**Kick-off: wheeled harvesting robot for stalk vegetables**

Research stations and market growers cut chives, green onions and celery by hand, stooping, and bind them by hand afterwards. We will build them a small wheeled robot to order. It cuts the stalks, carries them up on a conveyor, binds them into bundles and collects these, all in one pass. An operator walks beside it with a radio control. We expect to build 20 a year.

**Work**
- Stalks 300 to 400 mm long, from a strip 300 mm wide, at 0.2 m/s. It may halt to bind.
- Stubble adjustable from 25 to 55 mm.
- Bundles about 50 mm thick, at least 60 to one fill of binding material.
- 3 kg of bundles carried on board.
- 25 minutes' work on a charge. Customers already have chargers for 12.8 V lithium iron phosphate packs.

**Size and ground**
- Paths and doors limit it to 650 mm wide, and the customers' vans to 1,450 mm long.
- No more than 25 kg with the bin empty, so that two people can lift it easily.
- It turns within a circle of 3.6 m, measured over its outermost corner.
- It drives itself over firm beds and over freshly loosened soil.

**Conditions**
- Outdoors from 5 to 35 °C, among wet leaves, sand and mud. It is rinsed with a gentle hose after use.
- An emergency stop to ISO 13850 halts all motion. Releasing the button must not restart anything.

**Cost**
- Works cost under 4,500 euros each, with no investment that needs more than one year's batch to pay back.

Processes and suppliers are open. Customers will repair the robot themselves with hand tools, so tell me early where a target can't be held.

The designer's answer:

**What the stalks have to do**

A stalk has to be gathered, cut, lifted, laid parallel with its neighbours, wrapped and dropped into a bin. I start from the end. The bundle must fall into the bin, so binding happens above the bin's rim. That rim is 215 mm up, and I put the bundle's axis at 270 mm and the conveyor's top shaft at 307 mm.

The length limit then sets the slope. Rollers 460 mm apart at 31 degrees rise 237 mm in 394 mm of length. A gentler 20 degrees would need 651 mm for the same rise and make the robot about 1,540 mm long, which is over the limit. The price is that stalks on a plain belt at 31 degrees need a friction of 0.6 (tan 31°). At the 0.5 I reckon with for a sliding bunch they would slip, so the belt must get a rougher face that still passes the hopper's scraper. Wet leaves may slip even on that, and that needs an early trial.

**Gathering and cutting**

Fixed guides would let the stalks heap up at the sides. Instead, two upright belts in a V draw them in. They stand 436 mm apart at the front rollers and 344 mm at the rear ones. At 240 rpm on 25 mm rollers they run at about 0.33 m/s, faster than the ground passes. Each motor's 0.35 N m gives a pull of 27 N at a radius of 13 mm.

A spinning disc wide enough for the strip would throw stalks sideways, so I choose a reciprocating knife. A crank of 12.5 mm gives a stroke of 25.6 mm. At 350 rpm there are 11.7 strokes a second, so at 0.2 m/s the robot advances 17 mm a stroke, less than the 20 mm teeth. The motor's 1.2 N m gives 96 N at the crank, and its 3 N m peak gives 240 N. What celery needs must be measured. The motor stands upright beside the knife and reaches 283 mm from the middle, where the width limit allows 325 mm.

The header swings about the conveyor's top shaft and is clamped to slotted stays. From 3 degrees down to 2 degrees up, the knife's tips move from 18 to 66 mm above ground. Acetal skids carry the header if it touches.

**From a carpet of stalks to one bunch**

A short transfer belt passes the stalks to the conveyor. The conveyor's motor gives 0.9 N m, or 58 N at 15.5 mm. Even 3 kg lying on the slope would need only about 23 N (15 N of lift and 8 N of sliding).

At the top, the stalks lie spread over 300 mm. A plain funnel would jam them crosswise. Two level cross belts carry them inward and drop them into a channel. There a ribbed floor belt and two packers with soft silicone fingers push them rearward against a butt stop. Each packer gives 8.5 N (0.4 N m at 47 mm). A half-kilogram bunch sliding at a friction of 0.5 needs about 2.5 N. The fingers fold over stalks that have already arrived. The stop bolts into three places for different crop lengths. The floor belt's motor has its axis 17 mm above its cross member, so that its pulley clears the bracket's foot by 2 mm; at 15 mm it would rub.

**Tying without a knotter**

A twine knotter needs shaped cams and fingers that twenty robots a year can't pay for. I carry a roll of tape round the bunch on a ring. The finished bundle leaves upward, so the ring must be open at the top. Its gap takes about 100 degrees of the pitch circle, and two pinions 120 degrees apart ensure that one always drives. With 72 teeth to 18, the 0.35 N m motor gives 1.4 N m, or 22 N at the tape roll. A 33 m roll at two and a half turns of a 50 mm bundle lasts about 84 bundles.

A servo arm clamps the tape's end and pushes the tape over a fixed blade. A second servo closes a clamp on the bunch. The scoop that holds the bunch then tips 120 degrees about a skewed axis, which lays the bundle across the bin. A moving mass of 1 kg centred 100 mm off that axis would need 1 N m, and the motor gives 1.5.

**Too much weight in front**

The header reaches 626 mm ahead of the front axle, on a wheelbase of 364 mm. Without ballast I estimate 17.2 kg in all, with 39 % on the rear wheels when the bin is empty. Driving the front wheels would give better grip, but they also steer, and driven steering joints cost too much. Skid steering would drag the long header sideways. So the rear wheels drive, and the 1.4 kg battery hangs on the bin behind them.

With a grip of 0.5, the empty robot could then pull only 33 N (169 N × 0.39 × 0.5). A firm bed asks about 17 N, loosened soil 34 N or more. So a 4 kg steel plate lies on the two rear low cross members, its middle 14 mm behind the rear axle, for 53 N (106 N × 0.5) against 42 N (208 N × 0.2). Torque isn't the limit: 42 N needs 1.5 N m a wheel and the worm motors give 3. With the bin full, each 8 mm rear axle bends at about 56 MPa where its flat begins (76 N × 31 mm / 42 mm³).

The steering servo stalls at 3.2 N m. Whether that turns the wheels at a standstill in soil is to be tested.

**Making twenty**

The cost aim decides the processes. The frame is 15 mm aluminium profile, sawn and drilled in jigs. Plates and folded sheets are laser-cut. Gears, guides and awkward brackets are sintered in PA12, so no mould is paid for. Shafts are mostly 8 mm ground rod, and all toothed belts run on 24 teeth, so spares are few. A front rail carrying half of an estimated 5.7 kg header sees about 22 MPa (28 N × 301 mm / 377 mm³). Aluminium and nylon for most pieces also keep the mass down. The bin is 1 mm stainless, which stands the wet and the knocks. The ballast is one painted steel plate, 25 mm thick.

**Wires, building and repair**

The control board lies under a hood with its leads leaving below. Looms follow the low rails and posts, with a slack loop where the clamp's lead crosses to the scoop. The stop button lies in the only line to the coil of the relay that feeds all drives, so it opens that relay even while start is held in. The board passes the separate start button on to the coil for half a second at each fresh press, and only with the stop button closed. A transistor in the coil's return lets the main switch open the relay too, and keeps charge left on the drive rail from closing it again when the stop button is released.

The low frame comes first, with the ballast screwed to its cross members, then the front axle, the control box and the tape head, which is built on its own plate. Next come the rear drives, the middle frame, the cross belts and the ejector. The header is built on the bench and hung on two pillow blocks. The bin and battery go on last. Screws and slot nuts hold nearly everything, so most motors come off with hand tools. The ring's pinion and the packers' hubs are glued to their motors' shafts, though, and the conveyor, transfer, round, cross and floor belts lie between side plates or bars whose bearings are pressed or bonded in place.

**Against the brief**

- Width: met, 576 mm. Length: met, 1,295 mm with the header raised.
- Mass: 21.2 kg estimated with the ballast, to be weighed.
- Speed: the wheels give 0.25 m/s at 33 rpm, but above 0.23 m/s the teeth miss a strip. 0.2 m/s is met where the wheels grip.
- Stubble: met, 18 to 66 mm.
- Strip of 300 mm: met by belts (344 mm apart at the rear) and knife (13 gaps of 25 mm, or 325 mm). Stiff celery probably has to stand within 95 mm of the middle, so I count it as missed for that crop. The cross belts' motors block it further out and must move; room below the belts has to be worked out.
- Stalks of 300 to 400 mm: the stops suit them. The conveyor belt needs its rougher face first, then the feed is to be tested with each crop.
- Bundles of 50 mm: to be tested. The clamp's pad closes from 54 to about 46 mm above the scoop's floor, but the scoop is wider than that, so the crop and the tape's pull decide how round the bundle gets.
- 60 bundles a fill: 84 by calculation, or 67 with 100 mm of loose tail on each; to be tested.
- 3 kg on board: met for strength at rest, at about 33 N on the upper bin screw beside the battery, which carries the most. The wall between this screw and the corner bends at about 124 MPa (33 N × 37.5 mm / 10 mm³, with 60 mm of its height taking part), and 304 yields at about 205 MPa. Jolts beyond 1.6 times the weight would bend it for good, so they have to be worked out and the wall stiffened if they occur. Room isn't shown: two layers of four bundles fit under the rim, so each must weigh 375 g, or the bin must grow. Bundles of 400 mm wouldn't lie flat in a 360 mm bin and would ride up on its rim, so it is 420 mm wide. Bundles this long drop nearer the battery's side, so whether they then slide down flat is to be tested.
- Turning circle: met on firm ground, about 3.1 m; on loose soil to be tested.
- Charge: 12 Ah at about 23 A, with all the feed and drive motors at rated load, gives 31 minutes. To be tested. The board's drive rail and relay are laid out for 30 A, so that the 25 A fuse protects them; a rail for 19 A would be overloaded before the fuse blows.
- Customers' chargers: they suit the pack's type. Whether their plugs fit the 5.5 × 2.1 mm socket and their current its 3 A fuse must be asked of the customers.
- Radio control: missed so far. The board needs a receiver, and must halt all drives when the link is lost.
- Firm beds: 53 N of pull against about 21 N (208 N × 0.1) by estimate, to be tested. Loosened soil: 53 N against 42 N or more by estimate with an empty bin, to be tested.
- 5 to 35 °C: to be tested. Wet and mud: missed. The bearings' own seals are the only ones. Motors, servos, switches, charging socket, cutter driver, fuse holder and battery terminals must be sealed or hooded against the hose; where hoods have room and still let the motors cool has to be worked out.
- Emergency stop: the stop button cuts every feed to the relay's coil, so a start button held in can't override it, and only a fresh press of start closes the relay again. Its single relay could weld shut, though: whether that reaches performance level c, the least ISO 13850 allows, has to be worked out, and a second relay put in series if not. Conformity is to be tested.
- Repair with hand tools: missed for the conveyor, transfer, round, cross and floor belts and for the glued ring and packer drives, met for the other motors. Bearings on one side must be a hand push fit, and set screws must replace the glue; both to be tested.
- Cost: not costed. Quotes for parts and drilling jigs must settle the 4,500 euros and the one-year payback before release. Stock profile, laser-cut sheet, printed nylon, shared bought parts and undriven front wheels keep the cost down.

Not yet in the model that follows:

- Holding up its release: hose protection, celery's path, belt and hub repairs, the conveyor belt's grip, the radio receiver.

design.py (build123d, millimetres) builds the pieces and their assembly, and ends with product, the parts list, where each made piece names the folder of its shop programs. Its other words: bodies: what moves as one, the first standing still; joins: how the copies of a body hold; joints: a tree, each at 0 in the pose drawn; stops: copies that meet at the end of a range; loops: pins that close a linkage; couples: gears, screws, belts and cables; rolls: how it runs on the floor; cables: drawn only; order: each copy with the way it comes from, and how far; show: about six seconds of the product at work; along: threaded on before the wire is fixed; bends: pressed aside as the other moves; carries: the load of its use; yearly: how many are made in a year; spec: the ratings, loads, sizes and flows of such a product; drives: what moves each axis; tools: tool points with their payload. Part 1 of 5:

FILE: design.py
"""Wheeled robot that cuts chives, green onions and celery, lifts them on a belt and tapes them into bundles.

x runs rearward, z up. The near side (s = -1) is the robot's left, the far side (s = 1) its right.
"""
import math
from collections import defaultdict, namedtuple
from contextlib import contextmanager
from functools import cache

from build123d import *


NEAR, FAR = SIDES = (-1, 1)
HAND = {NEAR: "near", FAR: "far"}
X, Y, Z = Vector(1, 0, 0), Vector(0, 1, 0), Vector(0, 0, 1)
ON = (Align.CENTER, Align.CENTER, Align.MIN)
UNDER = (Align.CENTER, Align.CENTER, Align.MAX)

# ---------------------------------------------------------------- stock and standard parts
PLATE = 6  # aluminium plate of beams, cheeks and blocks
SHEET = 2  # brackets and bridge
SKIN = 1  # guards, hopper and bin
SHAFT = 8
FLAT = 1  # depth of a set screw's flat
ON_FLAT = SHAFT / 2 - FLAT
LEAD_IN = 0.4
TIGHT, SNUG, BOND, TUBE_BOND = 0.08, 0.07, 0.1, 0.2  # interference of a bored and of a reamed seat in plastic; play of a bonded seat, and of one in a tube as drawn
PITCH = {3: 0.5, 4: 0.7, 5: 0.8, 6: 1, 8: 1}  # M8 is the sensors' fine thread
CLEAR = {3: 3.4, 4: 4.5, 5: 5.5, 6: 6.2}
PILOT = 2.3  # for tapping screws 2.9
BUTTON_HEAD = {3: (5.7, 1.65, 2), 4: (7.6, 2.2, 2.5)}  # ISO 7380: diameter, height, key
CAP_HEAD = {3: (5.5, 3, 2.5), 4: (7, 4, 3), 5: (8.5, 5, 4)}  # ISO 4762
SUNK_HEAD = 6.72  # ISO 10642 M3
NUT = {3: (5.5, 2.4), 4: (7, 3.2), 5: (8, 4.7)}  # ISO 4032: across flats, height
LOCK_NUT = {3: 4, 4: 5, 5: 6.2}  # ISO 10511: height with the nylon ring
THIN_NUT = {6: (10, 3), 7: (10, 1.8), 8: (13, 4)}  # ISO 4035, and the start button's
KINGPIN_WASHER = (6.4, 12, 1.6)  # ISO 7089 M6
LARGE_WASHER = (3.2, 9, 0.8)  # ISO 7093 M3
SHOULDER = {5: (4, 8, 9, 4), 6: (5, 9.5, 10, 4.5), 8: (6, 11, 13, 5.5)}  # ISO 7379: thread, its length, head, its height
Bearing = namedtuple("Bearing", "bore outside width ring flange")
B623, F624, B686 = Bearing(3, 10, 4, 5.2, 0), Bearing(4, 13, 5, 6.9, 15), Bearing(6, 13, 5, 8.2, 0)
F686, F688 = Bearing(6, 13, 5, 8.2, 15), Bearing(8, 16, 5, 10.6, 18)
BALL_ROW = (11.5, 2)
BEARING_FLANGE = 1
PILLOW_H, PILLOW_L, PILLOW_W, PILLOW_BOLTS, PILLOW_FOOT = 15, 55, 13, 42, 5  # KP08
TOOTH, PULLEY_TEETH, TOOTHED_W = 3, 24, 9  # HTD 3M
PULLEY_D, PULLEY_FLANGE, PULLEY_FACE, PULLEY_RIM, PULLEY_HUB = 22.16, 26, 10.3, 1.2, 7.5
PULLEY_MIDDLE = PULLEY_HUB + PULLEY_RIM + PULLEY_FACE / 2
COUPLING_D, COUPLING_L = 16, 22
JAW_D, JAW_L, JAW_GRIP, JAW_SCREW = 20, 30, 11, (6.8, 3, 11)  # jaw coupling with clamping hubs; its screws' heads
Motor = namedtuple("Motor", "d gearbox can shaft flat out boss circle screw deep")
SMALL_MOTOR = Motor(30, 30, 47, 6, 2.5, 16, 12, 22, 3, 5)
SLIM_MOTOR = Motor(25, 24, 31, 6, 2.5, 16, 10, 18, 3, 5)
EJECTOR_MOTOR = SMALL_MOTOR._replace(can=57)  # with its encoder
BELT_MOTOR = Motor(36, 33, 57, 8, 3, 20, 22, 28, 3, 7)
CUTTER_MOTOR = Motor(52, 26, 55, 8, 3, 28, 22, 36, 4, 8)
WORM_L, WORM_W, WORM_H, WORM_END, WORM_CAN, WORM_CAN_L, WORM_OUT, WORM_BOSS = 58, 40, 33, 18, 31.5, 52, 15, 14
WORM_HOLES = [(x, y) for x in (-35, 13) for y in (-15, 15)]
CROSS_BOX, CROSS_BOX_END, CROSS_BOSS, CROSS_CAN, CROSS_DISC, CROSS_STUB, CROSS_KNOB = (46, 36, 25), 15, 10, (28, 39), (34, 8), (5, 15), (11, 8)  # the worm gear motors on the top rails
CROSS_BOX_HOLES = [(x, y) for x in (-24, 9) for y in (-12, 12)]
SERVO_L, SERVO_W, SERVO_AXIS, SERVO_EAR, SERVO_TOP, SERVO_COLLAR, SERVO_TIP = 40.4, 20, 10.1, 2.5, 10, 11.6, 15.4
SERVO_HOLES = [(x, y) for x in (-34.85, 14.65) for y in (-5, 5)]
SPLINE = 5.9  # 25 teeth
HORN_LOW, HORN_TOP = SERVO_COLLAR + 0.4, SERVO_TIP + 2
DISC_D, DISC_T, DISC_CIRCLE = 20, 3, 14  # round servo horn with four M3

# ---------------------------------------------------------------- frame: 15 x 15 profile with a 3.4 slot for M3 nuts
BAR, SLOT, SLOT_LIP, SLOT_W, SLOT_DEEP = 15, 3.4, 1.2, 5.8, 4.7
HALF = BAR / 2
FRAME_Y = 180
INNER_Y, RAIL_Y = FRAME_Y - BAR, FRAME_Y - HALF
FRAME_FRONT, FRAME_REAR, LOW_RAIL_FRONT, FRONT_RAIL_END = 47, 442, 12, -255
LOW_Z, MID_Z, ROLLER_RAIL_Z, TOP_Z = 84.5, 209.5, 282.5, 306.5  # middles of the rails
FRONT_RAIL_Z = LOW_Z + BAR
POSTS_X = (FRAME_FRONT + HALF, 247.5, 309.5, 390.5)
SHORT_POST_X, UPPER_POSTS_X = 91.5, (262.5, 422.5)
LOW_CROSS_X = (93.5, 292.5, FRAME_REAR - HALF)
SHAFT_X = 127
MID_CROSS_X = (FRAME_FRONT + HALF, SHAFT_X, FRAME_REAR - HALF)
BRACKET, BRACKET_W, BRACKET_HOLE = 20, 14, 12
AXLE_BOLTS_X = (19, FRAME_FRONT - BRACKET_HOLE)
CLIPS = [(170, MID_Z), (199, MID_Z), (221, MID_Z), (152, LOW_Z)]
CLIP_D, CLIP_H, CLIP_WAY = 15, 6, 5.5
BALLAST, BALLAST_HELD, BALLAST_X = (155, 132, 25), 12, sum(LOW_CROSS_X[1:]) / 2  # held: what is left under its screws' heads
BALLAST_SCREWS = [(x - BALLAST_X, y) for x in LOW_CROSS_X[1:] for y in (-50, 50)]

# ---------------------------------------------------------------- wheels and steering
Wheel = namedtuple("Wheel", "d w rim dish outer_y treads")
FRONT_WHEEL, REAR_WHEEL = Wheel(120, 36, 82, 24, 246, 28), Wheel(145, 42, 120, 26, 241, 32)
FRONT_X, REAR_X = -14, 350
RIM_DISC, RIM_PILOT, RIM_CIRCLE, RIM_SCREWS, HUB_D = 3, 22, 32, 6, 40
AXLE_PLATE_Z = LOW_Z - HALF - PLATE
KINGPIN_L, STUB_L, KNUCKLE_W, KNUCKLE_OUT, KNUCKLE_ARM = 30, 25, 20, 29.5, 8
KINGPIN_Z = AXLE_PLATE_Z - KINGPIN_WASHER[2]
KNUCKLE_LOW = KINGPIN_Z - KINGPIN_L + 1.1 - FRONT_WHEEL.d / 2  # from the wheel's axis
KNUCKLE_HIGH = KNUCKLE_LOW + KINGPIN_L - 2.2
ACKERMANN, TIE_ARM, DRAG_ARM, HORN_ARM, STEER_SERVO_Y, STEER = 18, 42, 28, 25, -60, 25  # the horn points straight back, so the inner wheel turns as far on either lock
LINK_T, LINK_W, LINK_WASHER, PIN_L = 5, 10, 0.5, 6
CARRIER_BOLTS, CARRIER_DOWELS, CARRIER_L, HAT_H, HAT_W = 34, 18, 82, 35, 48
DRIVE_FACE_Y = INNER_Y - PLATE - HAT_H
REAR_AXLE_L = 72

# ---------------------------------------------------------------- conveyor: u runs down the slope from the top shaft, v out of the belt
SHIM = 2  # as fitted: it is bought thicker, and peeled to set the toothed belt's tension
SHAFT_Z = ROLLER_RAIL_Z + HALF + SHIM + PILLOW_H
COUNTER_Z = MID_Z + HALF + PLATE + PILLOW_H
SLOPE, CONVEYOR_L, BELT_W, BELT_T, ROLLER_D = 31, 460, 300, 1, 30
ROLLER_Y, CAP_COLLAR, CAP_PLUG, ROLLER_WALL = 156, 10, 10, 1.5
CHEEK_Y = 158
GROOVE_Y, GROOVE_W, CORD, CAP_GROOVE, STUB_GROOVE = 153, 3.15, 3, 24, 18
GUARD_TOP, GUARD_LOW, GUARD_HEAD, GUARD_SEAM, GUARD_FOOT = 58, -6, -8, 353, 470
BED_T, BED_FROM, BED_TO = 1, 24, 430
BED_BOLTS = [(70, 2), (106, 2), (220, 2)]
GUARD_SCREWS = [(442, 20), (464, 22)]
BEAM_Y, BEAM_H, BEAM_SLOPE, BEAM_THROUGH, BEAM_TOP_X, BEAM_FOOT_X = 184, 30, 27, (-282, 93), 84, (-338, -306)
BEAM_SCREWS_X, CHEEK_SCREWS_X, FOOT_TIE = (-333, -312), (-350, -320, -272), (-316, 75)
GUARD_BRACKET_X, GUARD_BRACKET_W, GUARD_BRACKET_T, GUARD_BRACKET_HOLE = -108, 20, 1.5, 11
CLAMP, LIFT = (-282, 97), (-3, 2)
STAY_T, STAY_SCREWS_X = BEAM_Y - FRAME_Y, (-205, -185)
JACK_FACE, SLACKEN, TENSION = 436, 4, 2
PULLEY_Y, HAND_WHEEL_Y, HAND_WHEEL_D, HAND_WHEEL_W, HAND_WHEEL_HUB = -232, -207, 45, 8, 10
TOP_SHAFT_Y, COUNTER_Y = (-241, 186), (-240, -120)
INNER_PILLOW_Y, BELT_MOTOR_Y, BELT_MOUNT_BOLTS, COUNTER_PLATE_BOLTS_Y = -140, -92, (14, 12), (-156, -122)
TRANSFER_AXES, TRANSFER_D, TRANSFER_T, TRANSFER_WALL = ((-366, 56.5), (-297.5, 66)), 22, 1, 1.5  # the rear roller lays the stalks on the conveyor's nose

# ---------------------------------------------------------------- header
BASE_Z, BASE_T = 48, 3
BASE_OUTLINE = [(-640, 221), (-633, 261), (-590, 288), (-305, 284), (-276, 266), (-262, 236), (-262, 156), (-378, 156), (-378, 177), (-427, 177), (-427, 159)]
SPLAY, SIDE_CORNER = 16, (-423, 195)
SIDE_L, SIDE_H, SIDE_FLANGE, SIDE_T = 215, 150, 34, 1.5
WINDOW_W, WINDOW_H, WINDOW_PITCH = 36, 102, 62
SIDE_ROLLERS, SIDE_ROLLER_IN, SIDE_ROLLER_D, SIDE_ROLLER_Z, SIDE_ROLLER_L = (25, 192), 17.5, 25, 58.5, 129
SIDE_BELT_Z, SIDE_BELT_W, SIDE_BELT_T, SIDE_TENSION = 128, 114, 1, 2
BLOCK_BOLTS, SPINDLE_BOLTS, SIDE_AXLE = 16, 13, 6
SIDE_END_PLAY, CROWN, DRIVE_TENSION = 1, 0.3, 1.5
SIDE_AXLE_L = SIDE_H - 2 * SIDE_T - SIDE_END_PLAY
SIDE_DRIVE_Z, SIDE_DRIVE_C, SIDE_DRIVE_ANGLE = 65, 117, 15
PEDESTAL_H, PEDESTAL_W, PEDESTAL_T, PEDESTAL_WEB, PEDESTAL_BOLTS = 85, 36, 3, 18, [(33, -10), (33, 10)]
SPINDLE_L = PEDESTAL_H - SMALL_MOTOR.out - 1
CRANK_AT, CRANK_R, CRANK_D, CRANK_T, CRANK_HUB, ROD_L = (-375, -257), 12.5, 38, 5, 10, 78
BRIDGE_H, BRIDGE_SPAN, BRIDGE_W, BRIDGE_FOOT = 41, 84, 44, 18
BRIDGE_BOLTS = [(x, y) for x in (-52, 52) for y in (-13, 13)]
KNIFE_X, KNIFE_W, KNIFE_T, KNIFE_PITCH, KNIFE_TOOTH, KNIFE_TEETH, BEVEL = -392, 26, 1.5, 25, 20, 14, 45
KNIFE_Z = BASE_Z - BASE_T + KNIFE_T  # the moving knife lies on the fixed one, and wave washers keep the edges together
GUIDES_Y, GUIDE_D, GUIDE_T, BAR_SCREWS_Y, ROD_SPACER = (-120, 0, 120), 22, 3.7, (214, 230), 3
SLIDE_L, SLIDE_W, SLIDE_T = 16, 9, 1.2
WAVE_T = 0.8
ROD_SEAT = F624.outside + 0.02
ROD_Z = KNIFE_Z + KNIFE_T + ROD_SPACER
ROD_REACH = [math.sqrt((ROD_L + way * CRANK_R) ** 2 - (CRANK_AT[0] - KNIFE_X) ** 2) for way in (-1, 1)]
STROKE, KNIFE_PIN_Y = ROD_REACH[1] - ROD_REACH[0], CRANK_AT[1] + sum(ROD_REACH) / 2
KNIFE_SLOT = STROKE + SLIDE_L + 3
SKID_X, SKID_Y, SKID_L, SKID_W, SKID_H, SKID_SCREWS, SKID_NOSE = -488, 272, 100, 20, 10, 26, 45

# ---------------------------------------------------------------- feed
# The conveyor lays the stalks on two level cross belts, which carry them sideways into a channel between them, from above.
# There a ribbed floor belt drives the lowest stalks, and two packers with three tiers of soft fingers drive all that lie higher, on to the scoop's end.
CROSS_X, CROSS_Y, CROSS_Z, CROSS_W = (155, 309), (45, 151), 308, 150  # the rollers' ends, and their axes
CROSS_BAR_R, CROSS_BAR_SCREWS = 10, [(81, 299), (115, 299)]
CROSS_MOTOR_X, CROSS_MOTOR_Z, CROSS_DRIVE_C, CROSS_BOLTS_X, CROSS_TENSION = 313, 339, 51, (12, 24), 1
FLOOR_Z, FLOOR_C, FLOOR_W, FLOOR_ROLLER_D, FLOOR_T, FLOOR_RIB, FLOOR_RIBS = 239, 142, 50, 22, 1, 1, 14
NOSE, FLOOR_Y = (303, FLOOR_Z), FLOOR_W / 2 + 1  # the nose is the rear roller's axis
BED_SCREWS, BED_H = [(-110, 2), (-32, 2)], 16  # from the nose
HOPPER_X, HOPPER_LOW, HOPPER_TOP, HOPPER_BOLTS, HOPPER_SCREW, SCRAPER = 147, 226, 311, (13, 31), (34, 268), (12.5, 12.5)  # the scraper's edge is from the top shaft
CHANNEL_RIM, CHANNEL_T = (35, 295), 2.4
PACKER_AT, PACKER_Z, PACKER_PLATE_T, PACKER_BOLTS, PACKER_HUB_D, PACKER_POST = (262, 48), 239, 3, [(-21, -9), (21, -9)], 20, 8
PACKER_WASHER = (3.2, 20, 1)
STAR_R, STAR_T, STAR_FINGERS, STAR_FINGER_W, STAR_SWEEP, STAR_Z, STAR_PITCH, STAR_TIERS = 47, 3, 8, 4, 32, 257, 12, 3
FLOOR_DRIVE_C, FLOOR_MOTOR_Y, FLOOR_MOTOR_Z, FLOOR_MOTOR_BOLTS_Y, FLOOR_TENSION = 144, -143, 234, (-111, -93), 3  # so high that the pulley clears the bracket's foot

# ---------------------------------------------------------------- bundler: (y, z) from the bunch's axis, angles from straight down
BUNCH_Z, TROUGH, SCOOP_R, SCOOP_UP = 270, 68, 44, 13  # the scoop is rolled about a line above the bunch's axis
Trough = namedtuple("Trough", "half floor")  # each lies a step below the one before it, so that no edge faces the stalks
SLEEVE, RING_GAP = Trough(FLOOR_Y, -22), Trough(27, -23)
SCOOP = Trough(SCOOP_R * math.sin(math.radians(TROUGH)), SCOOP_UP - SCOOP_R * math.cos(math.radians(TROUGH)))  # where its flat flanks begin
RING_PLATE_X, RING_PLATE_T, RING_PLATE_BOLTS, CHEEK_FEET = POSTS_X[2] + HALF, 4, (-102, -78), ((30.5, -72), (30.5, -50))
MODULE, RING_TEETH, PINION_TEETH, RING_X, RING_W, RING_BORE = 2, 72, 18, 337, 8, 54
GUIDE_LIP, LIP_T, KEEPER_SEAT, GUIDE_PLAY, SLEEVE_T, GUIDE_SCREWS_R, GUIDE_FEET, FLARE = 60.3, 3, 2, 0.25, 2.5, 48.9, (-97, -30, 30, 97), (2.2, 9)  # flare: depth, length
BARREL_R, ROLLER_SPACER, ROLLER_POCKET = RING_BORE - 0.8, 2, (11.4, 8.5)  # the ring's bore runs on four sealed bearings, which stand out of the barrel
TONGUE_R, TONGUE_W, TONGUE_H, TONGUE_ARC, TONGUE_POINT = 58.5, 2.5, 2.5, 98, 10
PINIONS, PINION_C, PINION_L, PINION_SLOT = (60, -60), 156, 23, 5
PINION_R = PINION_C / math.sqrt(3)
REEL_R, REEL_BOSS, REEL_PIN, REEL_D, REEL_FLANGE, REEL_WASHER, FELT_T, TAPE_D, TAPE_CORE, TAPE_W = 65, 6.5, 16, 38, 1.6, 1, 2, 50, 25, 12
HOME_R, HOME_ANGLE, BUNCH_SENSOR_UP = 65.5, -12, 46
CUTTER_AT, CUTTER_PARKED, CUTTER_PINS, CUTTER_PIN, CUTTER_HUB_L, CUTTER_ARM_T = (53, -92), 58, (80, 89), (3, 30), 41.5, 7
CUTTER_SWING = (-4.5, 45)  # in the anvil's pad, past the blade's edge, and inside the reel's path
ANVIL_R, ANVIL_BACK, ANVIL_PAD, ANVIL_FEET = (75, 95), -26, (6, 8, 14), [(79, -19), (91, -19)]  # along the parked arm, and across it
SCOOP_X, SCOOP_T, SCOOP_FLANK, SCOOP_CORNER, SCOOP_RUNS, BOSS_T = (383, 624), 1.5, 27, 12, (7, 19), 7
END_X, END_TAB, END_HOLE = (520, 560, 600), 18, 11  # the butt stop's three places: for stalks from 260 mm to those of 450 mm and more
HUB_SCREWS, CLAMP_SCREWS = [(x, run) for x in (455, 499) for run in SCOOP_RUNS], [(396, 10), (420, 10)]  # x, and up the flank
CLAMP_AT, CLAMP_SERVO_X, CLAMP_ARM_T, CLAMP_ARM_W, CLAMP_ELBOW, CLAMP_KEEL = (-46, -46), 399, 7.5, 10, (-47, -4), 10
CLAMP_PAD, CLAMP_PAD_T, CLAMP_PAD_L, CLAMP_SWING = ((-20, 24), (1, 25), (20, 16)), 4, 30, (-12, 60)
CLAMP_SEAT = CLAMP_ARM_T - 2  # its screws' heads are sunk, out of the reel's way
EJECT_X, EJECT_Z, EJECT_SKEW, EJECT = 510, 282, 35, 120  # the skew turns the bundle across the bin as it is tipped
EJECT_SHAFT_ENDS, EJECT_BOLT, HUB_END, HUB_W, HUB_H, HOUSING, EJECT_FACE = (70, 135), 84, 92, 20, 24, (94, 122), 159  # along the ejector's axis from the trough's middle
CAGE_W, CAGE_WAY, CAGE_SCREWS_R, PILLAR, SADDLE_TOP_Y, SADDLE_FRONT_Y = 48, 26, 19.5, (116, 140), (62, 146), (72, 128)
MOUNT_T = 4

# ---------------------------------------------------------------- bin and electrics
BIN_L, BIN_W, BIN_H, BIN_Z, BIN_HEM, BIN_BOLTS_Y = 204, 420, 140, 75, 8, 150
BIN_WINDOWS, BIN_WINDOW, BIN_WINDOW_PITCH, BIN_WINDOW_Z = 5, (60, 88), 67, 83  # the front and the rear wall are open
CORNER_LEG, CORNER_Z = 10, (4, 129)
BATTERY, TRAY_Z, TRAY_W, STRAP_W, STRAP_T, STRAP_BOLTS, TRAY_BOLTS_Z, PAD = (65, 151, 94), 85, 190, 30, 1.5, 87, (102, 145), 2
BOX_AT, BOX_L, BOX_H, BOX_DEEP, BOX_WALL = (LOW_CROSS_X[0] + HALF, -68), 164, 78, 40, 2
BOX_FLOOR, BOX_RIM, LID_PLAY, LEAD_SLOT, BOX_LUGS = -38, 10, 0.3, 10, 60
BOARD_L, BOARD_W, BOARD_T, BOARD_LIFT = 144, 70, 1.6, 6
BOARD_HOLES = [(x, y) for x in (-68, 68) for y in (-31, 31)]
LID_SCREWS = [(x, y) for x in (-76, 76) for y in (-32, 32)]
SOCKET_ROW, PLUG_H = 28, 10
SOCKETS = {name: (x, y) for y, row in (
    (SOCKET_ROW, {"near feed": -57, "near wheel": -42.5, "conveyor": -28, "near side": -16, "floor": -6.5, "ring": 3, "far side": 12.5, "ejector": 24.5, "far wheel": 39, "far feed": 54}),
    (-SOCKET_ROW, {"charge": -59, "switch": -50.5, "cutter power": -40.5, "cutter signal": -28, "battery": -13, "home": 11.5, "bunch": 21.5, "steering": 32.5, "tape knife": 44.5, "clamp": 56.5}),
    (-17, {"stop": -58}),
) for name, x in row.items()}
FUSE_AT, FUSE_SCREWS, FUSE_FLANGE = (-46, 11), 13, 3
DRIVER_X, DRIVER_L, DRIVER_W, DRIVER_H, DRIVER_BOLTS = 24, 58, 31, 37, (-19, 5)
PANEL_X, PANEL_Z, PANEL_H, SWITCH_X, JACK_X = (259, 317), 135, 26, 289, 269
STOP_X, STOP_Y, START_X, STOP_BOLTS = 395, 212, 432, 10  # on the far top rail


# ================================================================ helpers
def cos(a):
    return math.cos(math.radians(a))


def sin(a):
    return math.sin(math.radians(a))


def tan(a):
    return math.tan(math.radians(a))


def slope(u, v=0):
    """A place on the conveyor as (x, z)."""
    return SHAFT_X - u * cos(SLOPE) - v * sin(SLOPE), SHAFT_Z - u * sin(SLOPE) + v * cos(SLOPE)


def on_beam(x, above=0):
    """(x, z) on the beam's middle line, or on a line parallel to it."""
    return x, BEAM_THROUGH[1] + (x - BEAM_THROUGH[0]) * tan(BEAM_SLOPE) + above / cos(BEAM_SLOPE)


def rel(point, origin):
    return point[0] - origin[0], point[1] - origin[1]


def on_side(s, along, inward):
    """(x, y) in a side unit: forward along its wall, inward from it."""
    return SIDE_CORNER[0] - along * cos(SPLAY) - inward * sin(SPLAY), s * (SIDE_CORNER[1] + along * sin(SPLAY) - inward * cos(SPLAY))


def spindle_at(s):
    x, y = on_side(s, SIDE_ROLLERS[0], SIDE_ROLLER_IN)
    return x + SIDE_DRIVE_C * cos(SIDE_DRIVE_ANGLE), y + s * SIDE_DRIVE_C * sin(SIDE_DRIVE_ANGLE)


def round_bunch(r, angle):
    return r * sin(angle), -r * cos(angle)


def up_wall(trough, s, run, out=0):
    """(y, z) up a trough's wall from its floor, and out of it."""
    return s * (trough.half + run * cos(TROUGH) + out * sin(TROUGH)), trough.floor + run * sin(TROUGH) - out * cos(TROUGH)


def out_of_wall(s):
    return Vector(s * sin(TROUGH), -cos(TROUGH))


def trough_line(trough, top, out=0):
    """From rim to rim, with the far side first."""
    foot = trough.half + out * tan(TROUGH / 2), trough.floor - out
    rim = foot[0] + (top - foot[1]) / tan(TROUGH), top
    return [rim, foot, (-foot[0], foot[1]), (-rim[0], top)]


def circle_of(diameter, count, start=0):
    return [(diameter / 2 * cos(start + k * 360 / count), diameter / 2 * sin(start + k * 360 / count)) for k in range(count)]


def face_holes(motor):
    return circle_of(motor.circle, 2) if motor is SLIM_MOTOR else circle_of(motor.circle, 4, 45)


Bore = namedtuple("Bore", "kind at along d depth blind", defaults=(False,))  # kind: drill, tap, ream or sink


def through(kind, d, places, thickness):
    """Holes down through a plate that lies on z = 0."""
    return [Bore(kind, (x, y, thickness), (0, 0, -1), d, thickness) for x, y in places]


def pilot_depth(hole):
    return hole.depth + 3 * PITCH[hole.d] if hole.kind == "tap" and hole.blind else hole.depth


def drill(holes):
    """Takes drilled, tapped, reamed and countersunk holes out of the part that is being built."""
    for hole in holes:
        r = hole.d / 2
        with Locations(Plane(hole.at, z_dir=hole.along)):
            Cylinder(r, hole.depth, align=ON, mode=Mode.SUBTRACT)
            mouth = {"ream": LEAD_IN, "sink": SUNK_HEAD / 2 - r}.get(hole.kind)
            if mouth:
                Cone(r + mouth, r, mouth, align=ON, mode=Mode.SUBTRACT)
            if hole.kind == "ream":
                with Locations((0, 0, hole.depth)):
                    Cone(r, r + mouth, mouth, align=UNDER, mode=Mode.SUBTRACT)
            if hole.blind:
                core = r - PITCH[hole.d] / 2 if hole.kind == "tap" else r
                Cylinder(core, pilot_depth(hole), align=ON, mode=Mode.SUBTRACT)
                with Locations((0, 0, pilot_depth(hole))):
                    Cone(core, 0, core / tan(59), align=ON, mode=Mode.SUBTRACT)


def outline(points, radius=0):
    """A polygon with rounded corners."""
    area = sum(a[0] * b[1] - a[1] * b[0] for a, b in zip(points, points[1:] + points[:1]))
    with BuildSketch() as shape:
        Polygon(*(points if area > 0 else points[::-1]), align=None)
        if radius:
            fillet(shape.vertices(), radius)
    return shape.sketch


def strip_between(a, b, width):
    with BuildSketch() as strip:
        with Locations(((a[0] + b[0]) / 2, (a[1] + b[1]) / 2)):
            SlotCenterToCenter(math.dist(a, b), width, rotation=math.degrees(math.atan2(b[1] - a[1], b[0] - a[0])))
    return strip.sketch


def holes_at(places, d):
    with Locations(*places):
        Circle(d / 2, mode=Mode.SUBTRACT)


def pierce(plane, places, d, depth):
    """Round holes from a plane, to both sides of it."""
    with Locations(*[plane.location * Pos(*place) for place in places]):
        Cylinder(d / 2, 2 * depth, mode=Mode.SUBTRACT)


def folded(line, t, radius):
    """Section of a bent sheet: line is one face, the metal lies to its left, radius is inside each bend."""
    points = [Vector(*p) for p in line]
    ways = [(b - a).normalized() for a, b in zip(points, points[1:])]
    lefts = [Z.cross(w) for w in ways]
    mitres = [lefts[0], *((a + b) / (1 + a.dot(b)) for a, b in zip(lefts, lefts[1:])), lefts[-1]]
    others = [p + m * t for p, m in zip(points, mitres)]
    with BuildSketch() as section:
        Polygon(*points, *others[::-1], align=None)
        for k in range(1, len(points) - 1):
            turns_left = ways[k - 1].cross(ways[k]).Z > 0
            for corner, inside in ((points[k], not turns_left), (others[k], turns_left)):
                fillet(section.vertices().sort_by_distance(corner)[0], radius if inside else radius + t)
    return section.sketch


def hat(span, height, foot, t, radius):
    """Section of a bridge with a foot to each side; span and height are outside sizes."""
    inner = span / 2 - t
    return folded([(-span / 2 - foot, 0), (-inner, 0), (-inner, height - t), (inner, height - t), (inner, 0), (span / 2 + foot, 0)], t, radius)


def stepped(steps, outside=True):
    """(diameter, z) along a turned face made of (diameter, length) steps, with every sharp corner chamfered."""
    line, z, way = [], 0, 1 if outside else -1
    for k, (d, length) in enumerate(steps):
        before, after = (steps[j][0] if 0 <= j < len(steps) else d - way * 2 for j in (k - 1, k + 1))
        broken = d - way * 2 * LEAD_IN
        line += [(broken, z), (d, z + LEAD_IN)] if way * (d - before) > 1 and length > 1 else [(d, z)]
        z += length
        line += [(d, z - LEAD_IN), (broken, z)] if way * (d - after) > 1 and length > 1 else [(d, z)]
    return line


Turned = namedtuple("Turned", "outer inner groove", defaults=((), None))  # groove: (diameter, z of its middle)


def lathe_section(turned):
    outer = stepped(turned.outer)
    inner = stepped(turned.inner, False) if turned.inner else [(0, 0), (0, outer[-1][1])]
    with BuildSketch(Plane.XZ) as section:
        add(outline([(d / 2, z) for d, z in outer + inner[::-1]]))
        if turned.groove:
            with Locations((turned.groove[0] / 2, turned.groove[1])):
                Rectangle(20, GROOVE_W, align=(Align.MIN, Align.CENTER), mode=Mode.SUBTRACT)
    return section.sketch


def d_bore(d, flat):
    """The section of a shaft with its flat toward +x."""
    with BuildSketch() as section:
        Circle(d / 2)
        with Locations((flat, 0)):
            Rectangle(d, d, align=(Align.MIN, Align.CENTER), mode=Mode.SUBTRACT)
    return section.sketch


def spur(module, teeth, backlash, turn=0):
    """Involute gear of 20 degrees, with a tooth at the angle turn."""
    pitch = module * teeth / 2
    base, root, tip = pitch * cos(20), pitch - 1.25 * module, pitch + module
    roll = lambda r: math.degrees(math.tan(a := math.acos(min(base / r, 1))) - a)
    half = lambda r: 90 / teeth - math.degrees(backlash / 2 / pitch) + roll(pitch) - roll(r)
    spot = lambda k, r, way: (r * cos(a := turn + k * 360 / teeth + way * half(r)), r * sin(a))
    edges = []
    for k in range(teeth):
        edges += [Edge.make_three_point_arc(*(spot(k, r, way) for r in (root, pitch, tip))) for way in (-1, 1)]
        edges += [Edge.make_line(spot(k, tip, -1), spot(k, tip, 1)), Edge.make_line(spot(k, root, 1), spot(k + 1, root, -1))]
    face = Face(Wire(edges))
    return face if face.normal_at().Z > 0 else -face


def pulley_teeth():
    with BuildSketch() as teeth:
        Circle(PULLEY_D / 2)
        holes_at(circle_of(PULLEY_D, PULLEY_TEETH), 2.2)
    return teeth.sketch


def c_shape(radius, trough):
    """A disc that is open at the top as wide as a trough."""
    with BuildSketch() as disc:
        Circle(radius)
        add(outline(trough_line(trough, 2 * radius)), mode=Mode.SUBTRACT)
    return disc.sketch


# ================================================================ frame
@cache
def profile_section():
    with BuildSketch() as slot:
        lip, waist, floor = HALF - SLOT_LIP, HALF - SLOT_DEEP + 1, HALF - SLOT_DEEP
        side = [(HALF, SLOT / 2), (lip, SLOT / 2), (lip, SLOT_W / 2), (waist, SLOT_W / 2), (floor, SLOT_W / 2 - 1)]
        add(outline(side + [(x, -y) for x, y in side[::-1]]))
    with BuildSketch() as section:
        RectangleRounded(BAR, BAR, 1)
        Circle((3 - PITCH[3]) / 2, mode=Mode.SUBTRACT)
        with PolarLocations(0, 4):
            add(slot.sketch, mode=Mode.SUBTRACT)
    return section.sketch


Member = namedtuple("Member", "length holes")


def member(start, end, upright=(), across=(), tapped=()):
    """A length of profile along z, with cross holes at these stations and its core tapped at ends 0 and 1."""
    length = end - start
    holes = [Bore("drill", (0, HALF, at - start), (0, -1, 0), CLEAR[3], BAR) for at in upright]
    holes += [Bore("drill", (HALF, 0, at - start), (-1, 0, 0), CLEAR[3], BAR) for at in across]
    holes += [Bore("tap", (0, 0, end * length), (0, 0, 1 - 2 * end), 3, 12, True) for end in tapped]
    return Member(length, holes)


LOW_RAIL = member(LOW_RAIL_FRONT, FRAME_REAR, POSTS_X + AXLE_BOLTS_X, LOW_CROSS_X + (REAR_X - CARRIER_BOLTS, REAR_X + CARRIER_BOLTS))
MID_RAIL = member(FRAME_FRONT, FRAME_REAR, POSTS_X[1:] + (SHORT_POST_X,) + UPPER_POSTS_X, MID_CROSS_X, tapped=[1])
ROLLER_RAIL = member(SHORT_POST_X - HALF, UPPER_POSTS_X[0] - HALF, [SHORT_POST_X], tapped=[1])
TOP_RAIL = member(UPPER_POSTS_X[0] - HALF, FRAME_REAR, UPPER_POSTS_X)
FRONT_RAIL = member(FRONT_RAIL_END, FRAME_FRONT, AXLE_BOLTS_X)
CROSS_MEMBER = member(-INNER_Y, INNER_Y, tapped=[0, 1])
LOWER_POST = member(LOW_Z + HALF, MID_Z - HALF, tapped=[0, 1])
SHORT_POST = member(MID_Z + HALF, ROLLER_RAIL_Z - HALF, tapped=[0, 1])
UPPER_POST = member(MID_Z + HALF, TOP_Z - HALF, across=[ROLLER_RAIL_Z], tapped=[0, 1])


def make_member(sizes):
    with BuildPart() as bar:
        extrude(profile_section(), amount=sizes.length)
        drill(sizes.holes)
    return bar.part


def make_ballast():
    """Loads the driven wheels; its screws' heads lie deep in it, so that short screws reach the slots."""
    with BuildPart() as ballast:
        Box(*BALLAST, align=ON)
        pierce(Plane.XY, BALLAST_SCREWS, CLEAR[3], BALLAST[2])
        pierce(Plane.XY.offset(BALLAST[2]), BALLAST_SCREWS, 7, BALLAST[2] - BALLAST_HELD)
    return ballast.part


def make_cable_clip():
    with BuildPart() as clip:
        with BuildSketch():
            with Locations((0, CLIP_WAY / 2)):
                Circle(CLIP_D / 2)
            holes_at([(0, 0)], CLEAR[3])
        extrude(amount=CLIP_H)
        chamfer(clip.faces().sort_by(Axis.Z)[-1].outer_wire().edges(), 0.8)
        with Locations((0, CLIP_WAY, 0)):
            Box(2 * CLIP_D, 4.4, 4.4, align=ON, mode=Mode.SUBTRACT)  # the loom's way
    return clip.part


BIN_LOW_BOLTS = [(s * BIN_BOLTS_Y, LOW_Z - BIN_Z) for s in SIDES]
BIN_TOP_BOLTS = [(s * RAIL_Y, MID_Z - BIN_Z) for s in SIDES]  # into the ends of the middle rails
TRAY_BOLTS = [(s * STRAP_BOLTS, z - BIN_Z) for s in SIDES for z in TRAY_BOLTS_Z]


def make_bin():
    """Folded up from one stainless blank, the three free rims hemmed inward. The bundles lie across it, behind the bars of its open end walls."""
    gap = 0.6
    inset = 2 * SKIN

    def wall(reach, hemmed):
        top = BIN_H - 1.5 * SKIN if hemmed else BIN_H
        with BuildSketch() as section:
            add(folded([(0, 0), (reach, 0), (reach, top)], SKIN, SKIN))
            if hemmed:
                with Locations((reach - 2 * SKIN, top)):
                    Circle(2 * SKIN, arc_size=180, align=(Align.CENTER, Align.MIN))
                    Circle(SKIN, mode=Mode.SUBTRACT)
                with Locations((reach - 3.5 * SKIN, top)):
                    Rectangle(SKIN, BIN_HEM, align=(Align.CENTER, Align.MAX))
        return section.sketch

    with BuildPart() as bin_:
        for turn, reach, width, hemmed in ((0, BIN_L, BIN_W, True), (90, BIN_W, BIN_L, True), (180, BIN_L, BIN_W, False), (270, BIN_W, BIN_L, True)):
            with BuildSketch(Plane.XZ.rotated((0, 0, turn))):
                add(wall(reach / 2, hemmed))
            extrude(amount=width / 2 - inset - (2 * SKIN + gap if turn == 0 else gap), both=True)
        pierce(Plane.YZ.offset(-BIN_L / 2), BIN_LOW_BOLTS + BIN_TOP_BOLTS, CLEAR[3], 2 * SKIN)
        with BuildSketch(Plane.YZ):
            with Locations((0, BIN_WINDOW_Z)), GridLocations(BIN_WINDOW_PITCH, 0, BIN_WINDOWS, 1):
                RectangleRounded(*BIN_WINDOW, 4)
        extrude(amount=BIN_L / 2, both=True, mode=Mode.SUBTRACT)
        pierce(Plane.XZ.offset(-BIN_W / 2), TRAY_BOLTS, CLEAR[4], 2 * SKIN)
        pierce(Plane.XY, [(x, y) for x in (-70, 70) for y in (-140, 140)], 5, 2 * SKIN)  # drains
    return bin_.part


def make_bin_corner():
    """Welded into each corner, so that the side walls carry the load."""
    with BuildPart() as corner:
        extrude(folded([(0, CORNER_LEG), (0, 0), (CORNER_LEG, 0)], SKIN, SKIN), amount=CORNER_Z[1] - CORNER_Z[0])
    return corner.part


# ================================================================ steering and wheels
def arm_point(r, s):
    """A pin on a knuckle's steering arm, from the kingpin."""
    return r * cos(ACKERMANN), -s * r * sin(ACKERMANN)


def servo_window():
    with BuildSketch() as window:
        with Locations((SERVO_AXIS - SERVO_L / 2, 0)):
            RectangleRounded(SERVO_L + 0.6, SERVO_W + 0.6, 0.5)
    return window.sketch


STEER_SERVO_HOLES = [(y, STEER_SERVO_Y - x) for x, y in SERVO_HOLES]
AXLE_PLATE_HOLES = (through("tap", 3, [(x - FRONT_X, s * RAIL_Y) for x in AXLE_BOLTS_X for s in SIDES], PLATE) + through("tap", 4, STEER_SERVO_HOLES, PLATE)
                    + through("tap", 6, [(0, s * RAIL_Y) for s in SIDES], PLATE))


def make_axle_plate():
    rear = AXLE_BOLTS_X[1] - FRONT_X + 8
    half = [(-17, 140), (-11, FRAME_Y), (rear, FRAME_Y), (rear, 160), (17, 125)]
    with BuildPart() as plate:
        with BuildSketch():
            add(outline(half + [(x, -y) for x, y in half[::-1]], 4))
            with Locations(Location((0, STEER_SERVO_Y), -90)):
                add(servo_window(), mode=Mode.SUBTRACT)
        extrude(amount=PLATE)
        drill(AXLE_PLATE_HOLES)
    return plate.part


KINGPIN_BORE = 10


def knuckle_holes(s):
    pins = [Bore("tap", (*arm_point(r, s), KNUCKLE_LOW + KNUCKLE_ARM), (0, 0, -1), 4, KNUCKLE_ARM) for r in (TIE_ARM, DRAG_ARM)[:1 + (s == NEAR)]]
    return [Bore("ream", (0, 0, KNUCKLE_HIGH), (0, 0, -1), KINGPIN_BORE, KNUCKLE_HIGH - KNUCKLE_LOW), *pins], [Bore("tap", (0, s * KNUCKLE_OUT, 0), (0, -s, 0), 6, 12.5, True)]


def knuckle_body(s):
    with BuildSketch() as body:
        Circle(KNUCKLE_W / 2)
        with Locations((0, s * KNUCKLE_OUT / 2)):
            Rectangle(KNUCKLE_W, KNUCKLE_OUT)
    return body.sketch


def knuckle_foot(s):
    with BuildSketch() as foot:
        add(knuckle_body(s))
        with Locations(arm_point(TIE_ARM / 2, s)):
            SlotCenterToCenter(TIE_ARM, 12, rotation=-s * ACKERMANN)
        fillet([v for v in foot.vertices() if 5 < v.X < 11 and abs(v.Y) < 9], 6.5)
    return foot.sketch


def make_knuckle(s):
    with BuildPart() as knuckle:
        with BuildSketch(Plane.XY.offset(KNUCKLE_LOW)):
            add(knuckle_foot(s))
        extrude(amount=KNUCKLE_ARM)
        with BuildSketch(Plane.XY.offset(KNUCKLE_LOW)):
            add(knuckle_body(s))
        extrude(amount=KNUCKLE_HIGH - KNUCKLE_LOW)
        drill(sum(knuckle_holes(s), []))
    return knuckle.part


DRAG_RUN = Vector(HORN_ARM, RAIL_Y + STEER_SERVO_Y) - Vector(*arm_point(DRAG_ARM, NEAR))  # from the knuckle's pin to the horn's
TIE_ROD_L, DRAG_LINK_L = 2 * (RAIL_Y + arm_point(TIE_ARM, FAR)[1]), DRAG_RUN.length


def link_holes(length, d=5.1):
    return through("ream", d, [(0, 0), (length, 0)], LINK_T)


def make_link(length, d=5.1):
    """Tie rod, drag link and the cutter's connecting rod."""
    with BuildPart() as link:
        with BuildSketch():
            with Locations((length / 2, 0)):
                Rectangle(length, LINK_W - 2)
            with Locations((0, 0), (length, 0)):
                Circle(round(d + 6) / 2)
        extrude(amount=LINK_T)
        drill(link_holes(length, d))
    return link.part


FRONT_HUB = Turned([(RIM_PILOT, 12), (HUB_D, PLATE), (RIM_PILOT - 0.1, RIM_DISC)], [(F688.outside, 21)])
REAR_HUB = Turned([(10, 1), (RIM_PILOT, 21), (HUB_D, PLATE), (RIM_PILOT - 0.1, RIM_DISC)], [(SHAFT + 0.02, 31)])
REAR_HUB_SCREWS = (6, 15)


def rim_taps(z):
    return [Bore("tap", (x, y, z), (0, 0, -1), 3, PLATE) for x, y in circle_of(RIM_CIRCLE, RIM_SCREWS, 30)]


def set_tap(m, r, z):
    """A set screw's thread, from radius r in to the bore."""
    return Bore("tap", (r, 0, z), (-1, 0, 0), m, r - 2)


FRONT_HUB_HOLES = rim_taps(18)
REAR_HUB_HOLES = rim_taps(28) + [set_tap(4, RIM_PILOT / 2, z) for z in REAR_HUB_SCREWS]


def make_turned(turned, holes=()):
    with BuildPart() as piece:
        revolve(lathe_section(turned), Axis.Z)
        drill(holes)
    return piece.part


Shaft = namedtuple("Shaft", "d length flats holes", defaults=((), ()))
REAR_AXLE = Shaft(SHAFT, REAR_AXLE_L, [(43, REAR_AXLE_L)])


def make_shaft(sizes):
    """Ground rod along z, with flats toward +x for set screws."""
    with BuildPart() as shaft:
        Cylinder(sizes.d / 2, sizes.length, align=ON)
        chamfer(shaft.edges().filter_by(GeomType.CIRCLE), LEAD_IN)
        for start, end in sizes.flats:
            with Locations((sizes.d - FLAT, 0, start)):
                Box(sizes.d, sizes.d, end - start, align=ON, mode=Mode.SUBTRACT)
        drill(sizes.holes)
    return shaft.part


CARRIER_UP = LOW_Z - REAR_WHEEL.d / 2
CARRIER_DOWEL = (4, 26)  # two of them keep an axle's bearings in line
CARRIER_HOLES = (through("ream", F688.outside, [(0, 0)], PLATE) + through("ream", CARRIER_DOWEL[0], [(s * CARRIER_DOWELS, 0) for s in SIDES], PLATE)
                 + through("drill", CLEAR[3], [(s * CARRIER_BOLTS, CARRIER_UP) for s in SIDES], PLATE))


def make_axle_carrier():
    half = [(12, -12), (CARRIER_L / 2, CARRIER_UP - 6), (CARRIER_L / 2, CARRIER_UP + 7)]
    with BuildPart() as carrier:
        extrude(outline(half + [(-x, y) for x, y in half[::-1]], 4), amount=PLATE)
        drill(CARRIER_HOLES)
    return carrier.part


def make_motor_hat():
    """Carries a wheel's worm gear motor; x along the rail, y up, z toward the motor."""
    with BuildPart() as bracket:
        with BuildSketch(Plane.XZ.offset(WORM_END + 1)):
            add(hat(HAT_W + 2 * SHEET, HAT_H, (CARRIER_L - HAT_W) / 2 - SHEET, SHEET, SHEET))
        extrude(amount=-WORM_L - 2)
        top = Plane.XY.offset(HAT_H)
        pierce(top, [(y, -x) for x, y in WORM_HOLES], CLEAR[4], SHEET)
        pierce(top, [(0, 0)], WORM_BOSS, SHEET)
        pierce(Plane.XY, [(s * CARRIER_BOLTS, CARRIER_UP) for s in SIDES], CLEAR[3], SHEET)
    return bracket.part


# ================================================================ conveyor; flat pieces are drawn as seen from the near side
def uv(points):
    return [(-u, v) for u, v in points]


BEAM_BOLTS = [slope(*p) for p in BED_BOLTS] + [FOOT_TIE]
BRACKET_ON_BEAM = on_beam(GUARD_BRACKET_X, BEAM_H / 2)
GUARD_BRACKET_BOLT = (BRACKET_ON_BEAM[0] - GUARD_BRACKET_HOLE * sin(BEAM_SLOPE), BRACKET_ON_BEAM[1] + GUARD_BRACKET_HOLE * cos(BEAM_SLOPE))
BEAM_HOLES = (through("drill", CLEAR[4], [rel(p, CLAMP) for p in BEAM_BOLTS], PLATE) + through("drill", CLEAR[5], [(0, 0)], PLATE)
              + [Bore("tap", (*rel((x, BASE_Z), CLAMP), PLATE / 2), (0, 1, 0), 3, 8.5, True) for x in BEAM_SCREWS_X]
              + [Bore("tap", (*rel(BRACKET_ON_BEAM, CLAMP), PLATE / 2), (sin(BEAM_SLOPE), -cos(BEAM_SLOPE), 0), 3, 8, True)])


def make_beam():
    front, heel = BEAM_FOOT_X
    corners = [(front, BASE_Z), (heel, BASE_Z), on_beam(heel, -BEAM_H / 2), on_beam(BEAM_TOP_X, -BEAM_H / 2), on_beam(BEAM_TOP_X, BEAM_H / 2), on_beam(front, BEAM_H / 2)]
    with BuildPart() as beam:
        extrude(outline([rel(p, CLAMP) for p in corners], 1.5), amount=PLATE)
        drill(BEAM_HOLES)
    return beam.part


HEAD_CHEEK_HOLES = through("ream", F688.outside, [(0, 0)], PLATE) + through("drill", CLEAR[4], uv(BED_BOLTS[:2]), PLATE)


def make_head_cheek():
    with BuildPart() as cheek:
        extrude(outline(uv([(-13, -13), (20, -13), (115, -6), (115, 10), (20, 13), (-13, 13)]), 7), amount=PLATE)
        drill(HEAD_CHEEK_HOLES)
    return cheek.part


LOW_AXIS = slope(CONVEYOR_L)
JACK_THREAD = CONVEYOR_L - SLACKEN - SHAFT / 2 - JACK_FACE
FOOT_CHEEK_HOLES = (through("ream", F686.outside, [rel(axis, LOW_AXIS) for axis in TRANSFER_AXES], PLATE)
                    + through("tap", 3, [rel(slope(*p), LOW_AXIS) for p in GUARD_SCREWS], PLATE) + through("tap", 4, [rel(FOOT_TIE, LOW_AXIS)], PLATE)
                    + [Bore("tap", (*rel((x, BASE_Z), LOW_AXIS), PLATE / 2), (0, 1, 0), 3, 8.5, True) for x in CHEEK_SCREWS_X]
                    + [Bore("tap", (*rel(slope(JACK_FACE), LOW_AXIS), PLATE / 2), (-cos(SLOPE), -sin(SLOPE), 0), 3, JACK_THREAD + 1)])


def make_foot_cheek():
    """Carries both transfer rollers, and the lower roller's axle in a slot."""
    nose, crown = TRANSFER_AXES[0][0] - 9.5, TRANSFER_AXES[0][1] + 9.5
    corners = [(nose, BASE_Z), (-262, BASE_Z), slope(JACK_FACE, -12), slope(JACK_FACE, 28), slope(GUARD_FOOT + 2, 28), (FOOT_TIE[0] - 7, FOOT_TIE[1] + 7), (FOOT_TIE[0] - 16, crown), (nose, crown)]
    with BuildPart() as cheek:
        with BuildSketch():
            add(outline([rel(p, LOW_AXIS) for p in corners], 2))
            add(strip_between(*(rel(slope(CONVEYOR_L + u), LOW_AXIS) for u in (-SLACKEN, TENSION)), SHAFT + 0.2), mode=Mode.SUBTRACT)
        extrude(amount=PLATE)
        drill(FOOT_CHEEK_HOLES)
    return cheek.part


def make_upper_guard():
    dx, dz = rel(GUARD_BRACKET_BOLT, (SHAFT_X, SHAFT_Z))
    with BuildPart() as guard:
        with BuildSketch():
            add(outline(uv([(GUARD_HEAD, 11), (14, 11), (24, GUARD_LOW), (GUARD_SEAM, GUARD_LOW), (GUARD_SEAM, GUARD_TOP), (GUARD_HEAD, GUARD_TOP)])))
            fillet(vertices().group_by(Axis.X)[-1].sort_by(Axis.Y)[-1], 7)
            holes_at(uv(BED_BOLTS), CLEAR[4])
            holes_at([(dx * cos(SLOPE) + dz * sin(SLOPE), dz * cos(SLOPE) - dx * sin(SLOPE))], CLEAR[3])
        extrude(amount=SKIN)
    return guard.part


def make_lower_guard():
    seam = GUARD_SEAM + 1
    with BuildPart() as guard:
        with BuildSketch():
            add(outline([rel(p, (-CONVEYOR_L, 0)) for p in uv([(seam, GUARD_LOW), (424, GUARD_LOW), (436, 12), (GUARD_FOOT, 12), (GUARD_FOOT, GUARD_TOP), (seam, GUARD_TOP)])], 1))
            holes_at([rel(p, (-CONVEYOR_L, 0)) for p in uv(GUARD_SCREWS)], CLEAR[3])
        extrude(amount=SKIN)
    return guard.part


BRACKET_REACH = BEAM_Y + PLATE / 2 - CHEEK_Y


def make_guard_bracket():
    t = GUARD_BRACKET_T
    with BuildPart() as bracket:
        with BuildSketch(Plane.XZ):
            add(folded([(0, GUARD_BRACKET_HOLE + 5), (0, 0), (BRACKET_REACH + 4, 0)], t, t))
        extrude(amount=GUARD_BRACKET_W / 2, both=True)
        pierce(Plane.XY, [(BRACKET_REACH, 0)], CLEAR[3], t)
        pierce(Plane.YZ, [(0, GUARD_BRACKET_HOLE)], CLEAR[3], t)
    return bracket.part


BED_Y = CHEEK_Y - SKIN

def make_slider_bed():
    top = ROLLER_D / 2 - 0.2
    with BuildPart() as bed:
        with BuildSketch(Plane.YZ.offset(-BED_TO)):
            add(folded([(BED_Y, GUARD_LOW), (BED_Y, top), (-BED_Y, top), (-BED_Y, GUARD_LOW)], BED_T, BED_T))
        extrude(amount=BED_TO - BED_FROM)
        pierce(Plane.XZ, uv(BED_BOLTS), CLEAR[4], BED_Y)
        with BuildSketch(Plane.XY.offset(top)):
            with Locations((-(BED_FROM + BED_TO) / 2, 0)), GridLocations(0, 56, 1, 5):
                SlotOverall(BED_TO - BED_FROM - 60, 32)  # let soil and water through
        extrude(amount=-BED_T, mode=Mode.SUBTRACT)
    return bed.part


STAY_HOLES = through("sink", CLEAR[3], [rel((x, FRONT_RAIL_Z), CLAMP) for x in STAY_SCREWS_X], STAY_T)


def stay_holes(s):
    return STAY_HOLES if s == NEAR else [h._replace(at=(*h.at[:2], 0), along=(0, 0, 1)) for h in STAY_HOLES]


def make_stay(s):
    """The clamp bolt swings in its slot as the header is raised or lowered."""
    pivot = rel((SHAFT_X, SHAFT_Z), CLAMP)
    start = math.degrees(math.atan2(-pivot[1], -pivot[0]))
    with BuildLine() as swing:
        CenterArc(pivot, math.hypot(*pivot), start - LIFT[1], LIFT[1] - LIFT[0])
    with BuildPart() as stay:
        with BuildSketch():
            SlotArc(swing.edges()[0], 16)
            with Locations((-4, FRONT_RAIL_Z - CLAMP[1])):
                RectangleRounded(STAY_SCREWS_X[1] + 12 - CLAMP[0], BAR, 2, align=(Align.MIN, Align.CENTER))
            SlotArc(swing.edges()[0], 5.2, mode=Mode.SUBTRACT)
        extrude(amount=STAY_T)
        drill(stay_holes(s))
    return stay.part


Tube = namedtuple("Tube", "d wall length")
ROLLER_TUBE = Tube(ROLLER_D, ROLLER_WALL, 2 * (ROLLER_Y - CAP_COLLAR))
TRANSFER_TUBE = Tube(TRANSFER_D, TRANSFER_WALL, 2 * (ROLLER_Y - CAP_COLLAR))


def make_tube(sizes):
    with BuildPart() as tube:
        Cylinder(sizes.d / 2, sizes.length, align=ON)
        Cylinder(sizes.d / 2 - sizes.wall, sizes.length, align=ON, mode=Mode.SUBTRACT)
    return tube.part


CAP_OUTSIDE = [(ROLLER_D, CAP_COLLAR), (ROLLER_D - 2 * ROLLER_WALL - TUBE_BOND, CAP_PLUG)]
DRIVE_CAP = Turned(CAP_OUTSIDE, [(SHAFT + 0.02, CAP_COLLAR + CAP_PLUG)])
DRIVE_CAP_HOLES = [set_tap(4, ROLLER_D / 2, 4)]
BEARING_CAP = Turned(CAP_OUTSIDE, [(F688.outside, CAP_COLLAR + CAP_PLUG)], (CAP_GROOVE, ROLLER_Y - GROOVE_Y))
STUB_OUT = CHEEK_Y + PLATE - 1 - ROLLER_Y
TRANSFER_STUB = Turned([(F686.bore, STUB_OUT - 1), (7.8, 1), (TRANSFER_D, CAP_COLLAR), (TRANSFER_D - 2 * TRANSFER_WALL - TUBE_BOND, CAP_PLUG)], (), (STUB_GROOVE, STUB_OUT + ROLLER_Y - GROOVE_Y))
BED_SPACER = Turned([(10, BEAM_Y - CHEEK_Y)], [(CLEAR[4], BEAM_Y - CHEEK_Y)])
TOP_SHAFT = Shaft(SHAFT, TOP_SHAFT_Y[1] - TOP_SHAFT_Y[0], [(a - TOP_SHAFT_Y[0], b - TOP_SHAFT_Y[0]) for a, b in ((TOP_SHAFT_Y[0], HAND_WHEEL_Y + HAND_WHEEL_W + HAND_WHEEL_HUB), (-ROLLER_Y, -147), (147, ROLLER_Y))])
COUNTERSHAFT = Shaft(SHAFT, COUNTER_Y[1] - COUNTER_Y[0], [(0, 24)])
LOW_AXLE = Shaft(SHAFT, 2 * (CHEEK_Y + PLATE))
HAND_WHEEL = Turned([(HAND_WHEEL_D, HAND_WHEEL_W), (16, HAND_WHEEL_HUB)], [(SHAFT + 0.02, HAND_WHEEL_W + HAND_WHEEL_HUB)])  # a smooth disc, to inch the belts for tracking and washing
HAND_WHEEL_HOLES = [set_tap(4, 8, HAND_WHEEL_W + HAND_WHEEL_HUB / 2)]
COUNTER_BOLTS = [(way * PILLOW_BOLTS / 2, -RAIL_Y) for way in (-1, 1)] + [(0, y) for y in COUNTER_PLATE_BOLTS_Y]
BELT_MOUNT_FEET = [(way * BELT_MOUNT_BOLTS[0], BELT_MOTOR_Y - BELT_MOUNT_BOLTS[1]) for way in (-1, 1)]
COUNTER_PLATE_HOLES = through("tap", 3, [(way * PILLOW_BOLTS / 2, INNER_PILLOW_Y) for way in (-1, 1)] + BELT_MOUNT_FEET, PLATE) + through("drill", CLEAR[3], COUNTER_BOLTS, PLATE)


def make_countershaft_plate():
    """Lies on the near middle rail and a cross member, and carries both of the countershaft's bearings and its motor."""
    half = [(PILLOW_L / 2, -FRAME_Y), (PILLOW_L / 2, INNER_PILLOW_Y + 8), (20, INNER_PILLOW_Y + 20), (20, BELT_MOTOR_Y)]
    with BuildPart() as plate:
        extrude(outline(half + [(-x, y) for x, y in half[::-1]], 2), amount=PLATE)
        drill(COUNTER_PLATE_HOLES)
    return plate.part


def make_belt_motor_mount():
    """Takes only the motor's torque and weight; z points from the motor's face toward the bearings."""
    half, (aside, ahead) = BELT_MOTOR.d / 2 + 0.5, BELT_MOUNT_BOLTS
    with BuildPart() as mount:
        with BuildSketch():
            Circle(half, arc_size=180, align=(Align.CENTER, Align.MIN))
            Rectangle(2 * half, PILLOW_H, align=(Align.CENTER, Align.MAX))
            holes_at([(0, 0)], BELT_MOTOR.boss + 0.3)
            holes_at(face_holes(BELT_MOTOR), CLEAR[3])
        extrude(amount=MOUNT_T)
        with Locations(*[(way * (half - 2.75), -PILLOW_H, 0) for way in (-1, 1)]):
            Box(5.5, MOUNT_T + 6, MOUNT_T + 4, align=(Align.CENTER, Align.MIN, Align.MIN))
        with Locations(*[(way * aside, -PILLOW_H, MOUNT_T) for way in (-1, 1)]):
            Box(2 * (half - aside), MOUNT_T, ahead + 1, align=(Align.CENTER, Align.MIN, Align.MIN))
        for hole in face_holes(BELT_MOTOR):
            with Locations((*hole, MOUNT_T)):
                Cylinder(3.2, ahead + 1, align=ON, mode=Mode.SUBTRACT)  # room for the screws' heads
        pierce(Plane.XZ.offset(PILLOW_H), [(way * aside, ahead) for way in (-1, 1)], CLEAR[3], MOUNT_T)
    return mount.part


# ================================================================ header
def block_bolts(s, roller):
    return [on_side(s, roller + way * BLOCK_BOLTS, SIDE_ROLLER_IN) for way in (-1, 1)]


BASE_ORIGIN = (KNIFE_X, FRAME_Y)
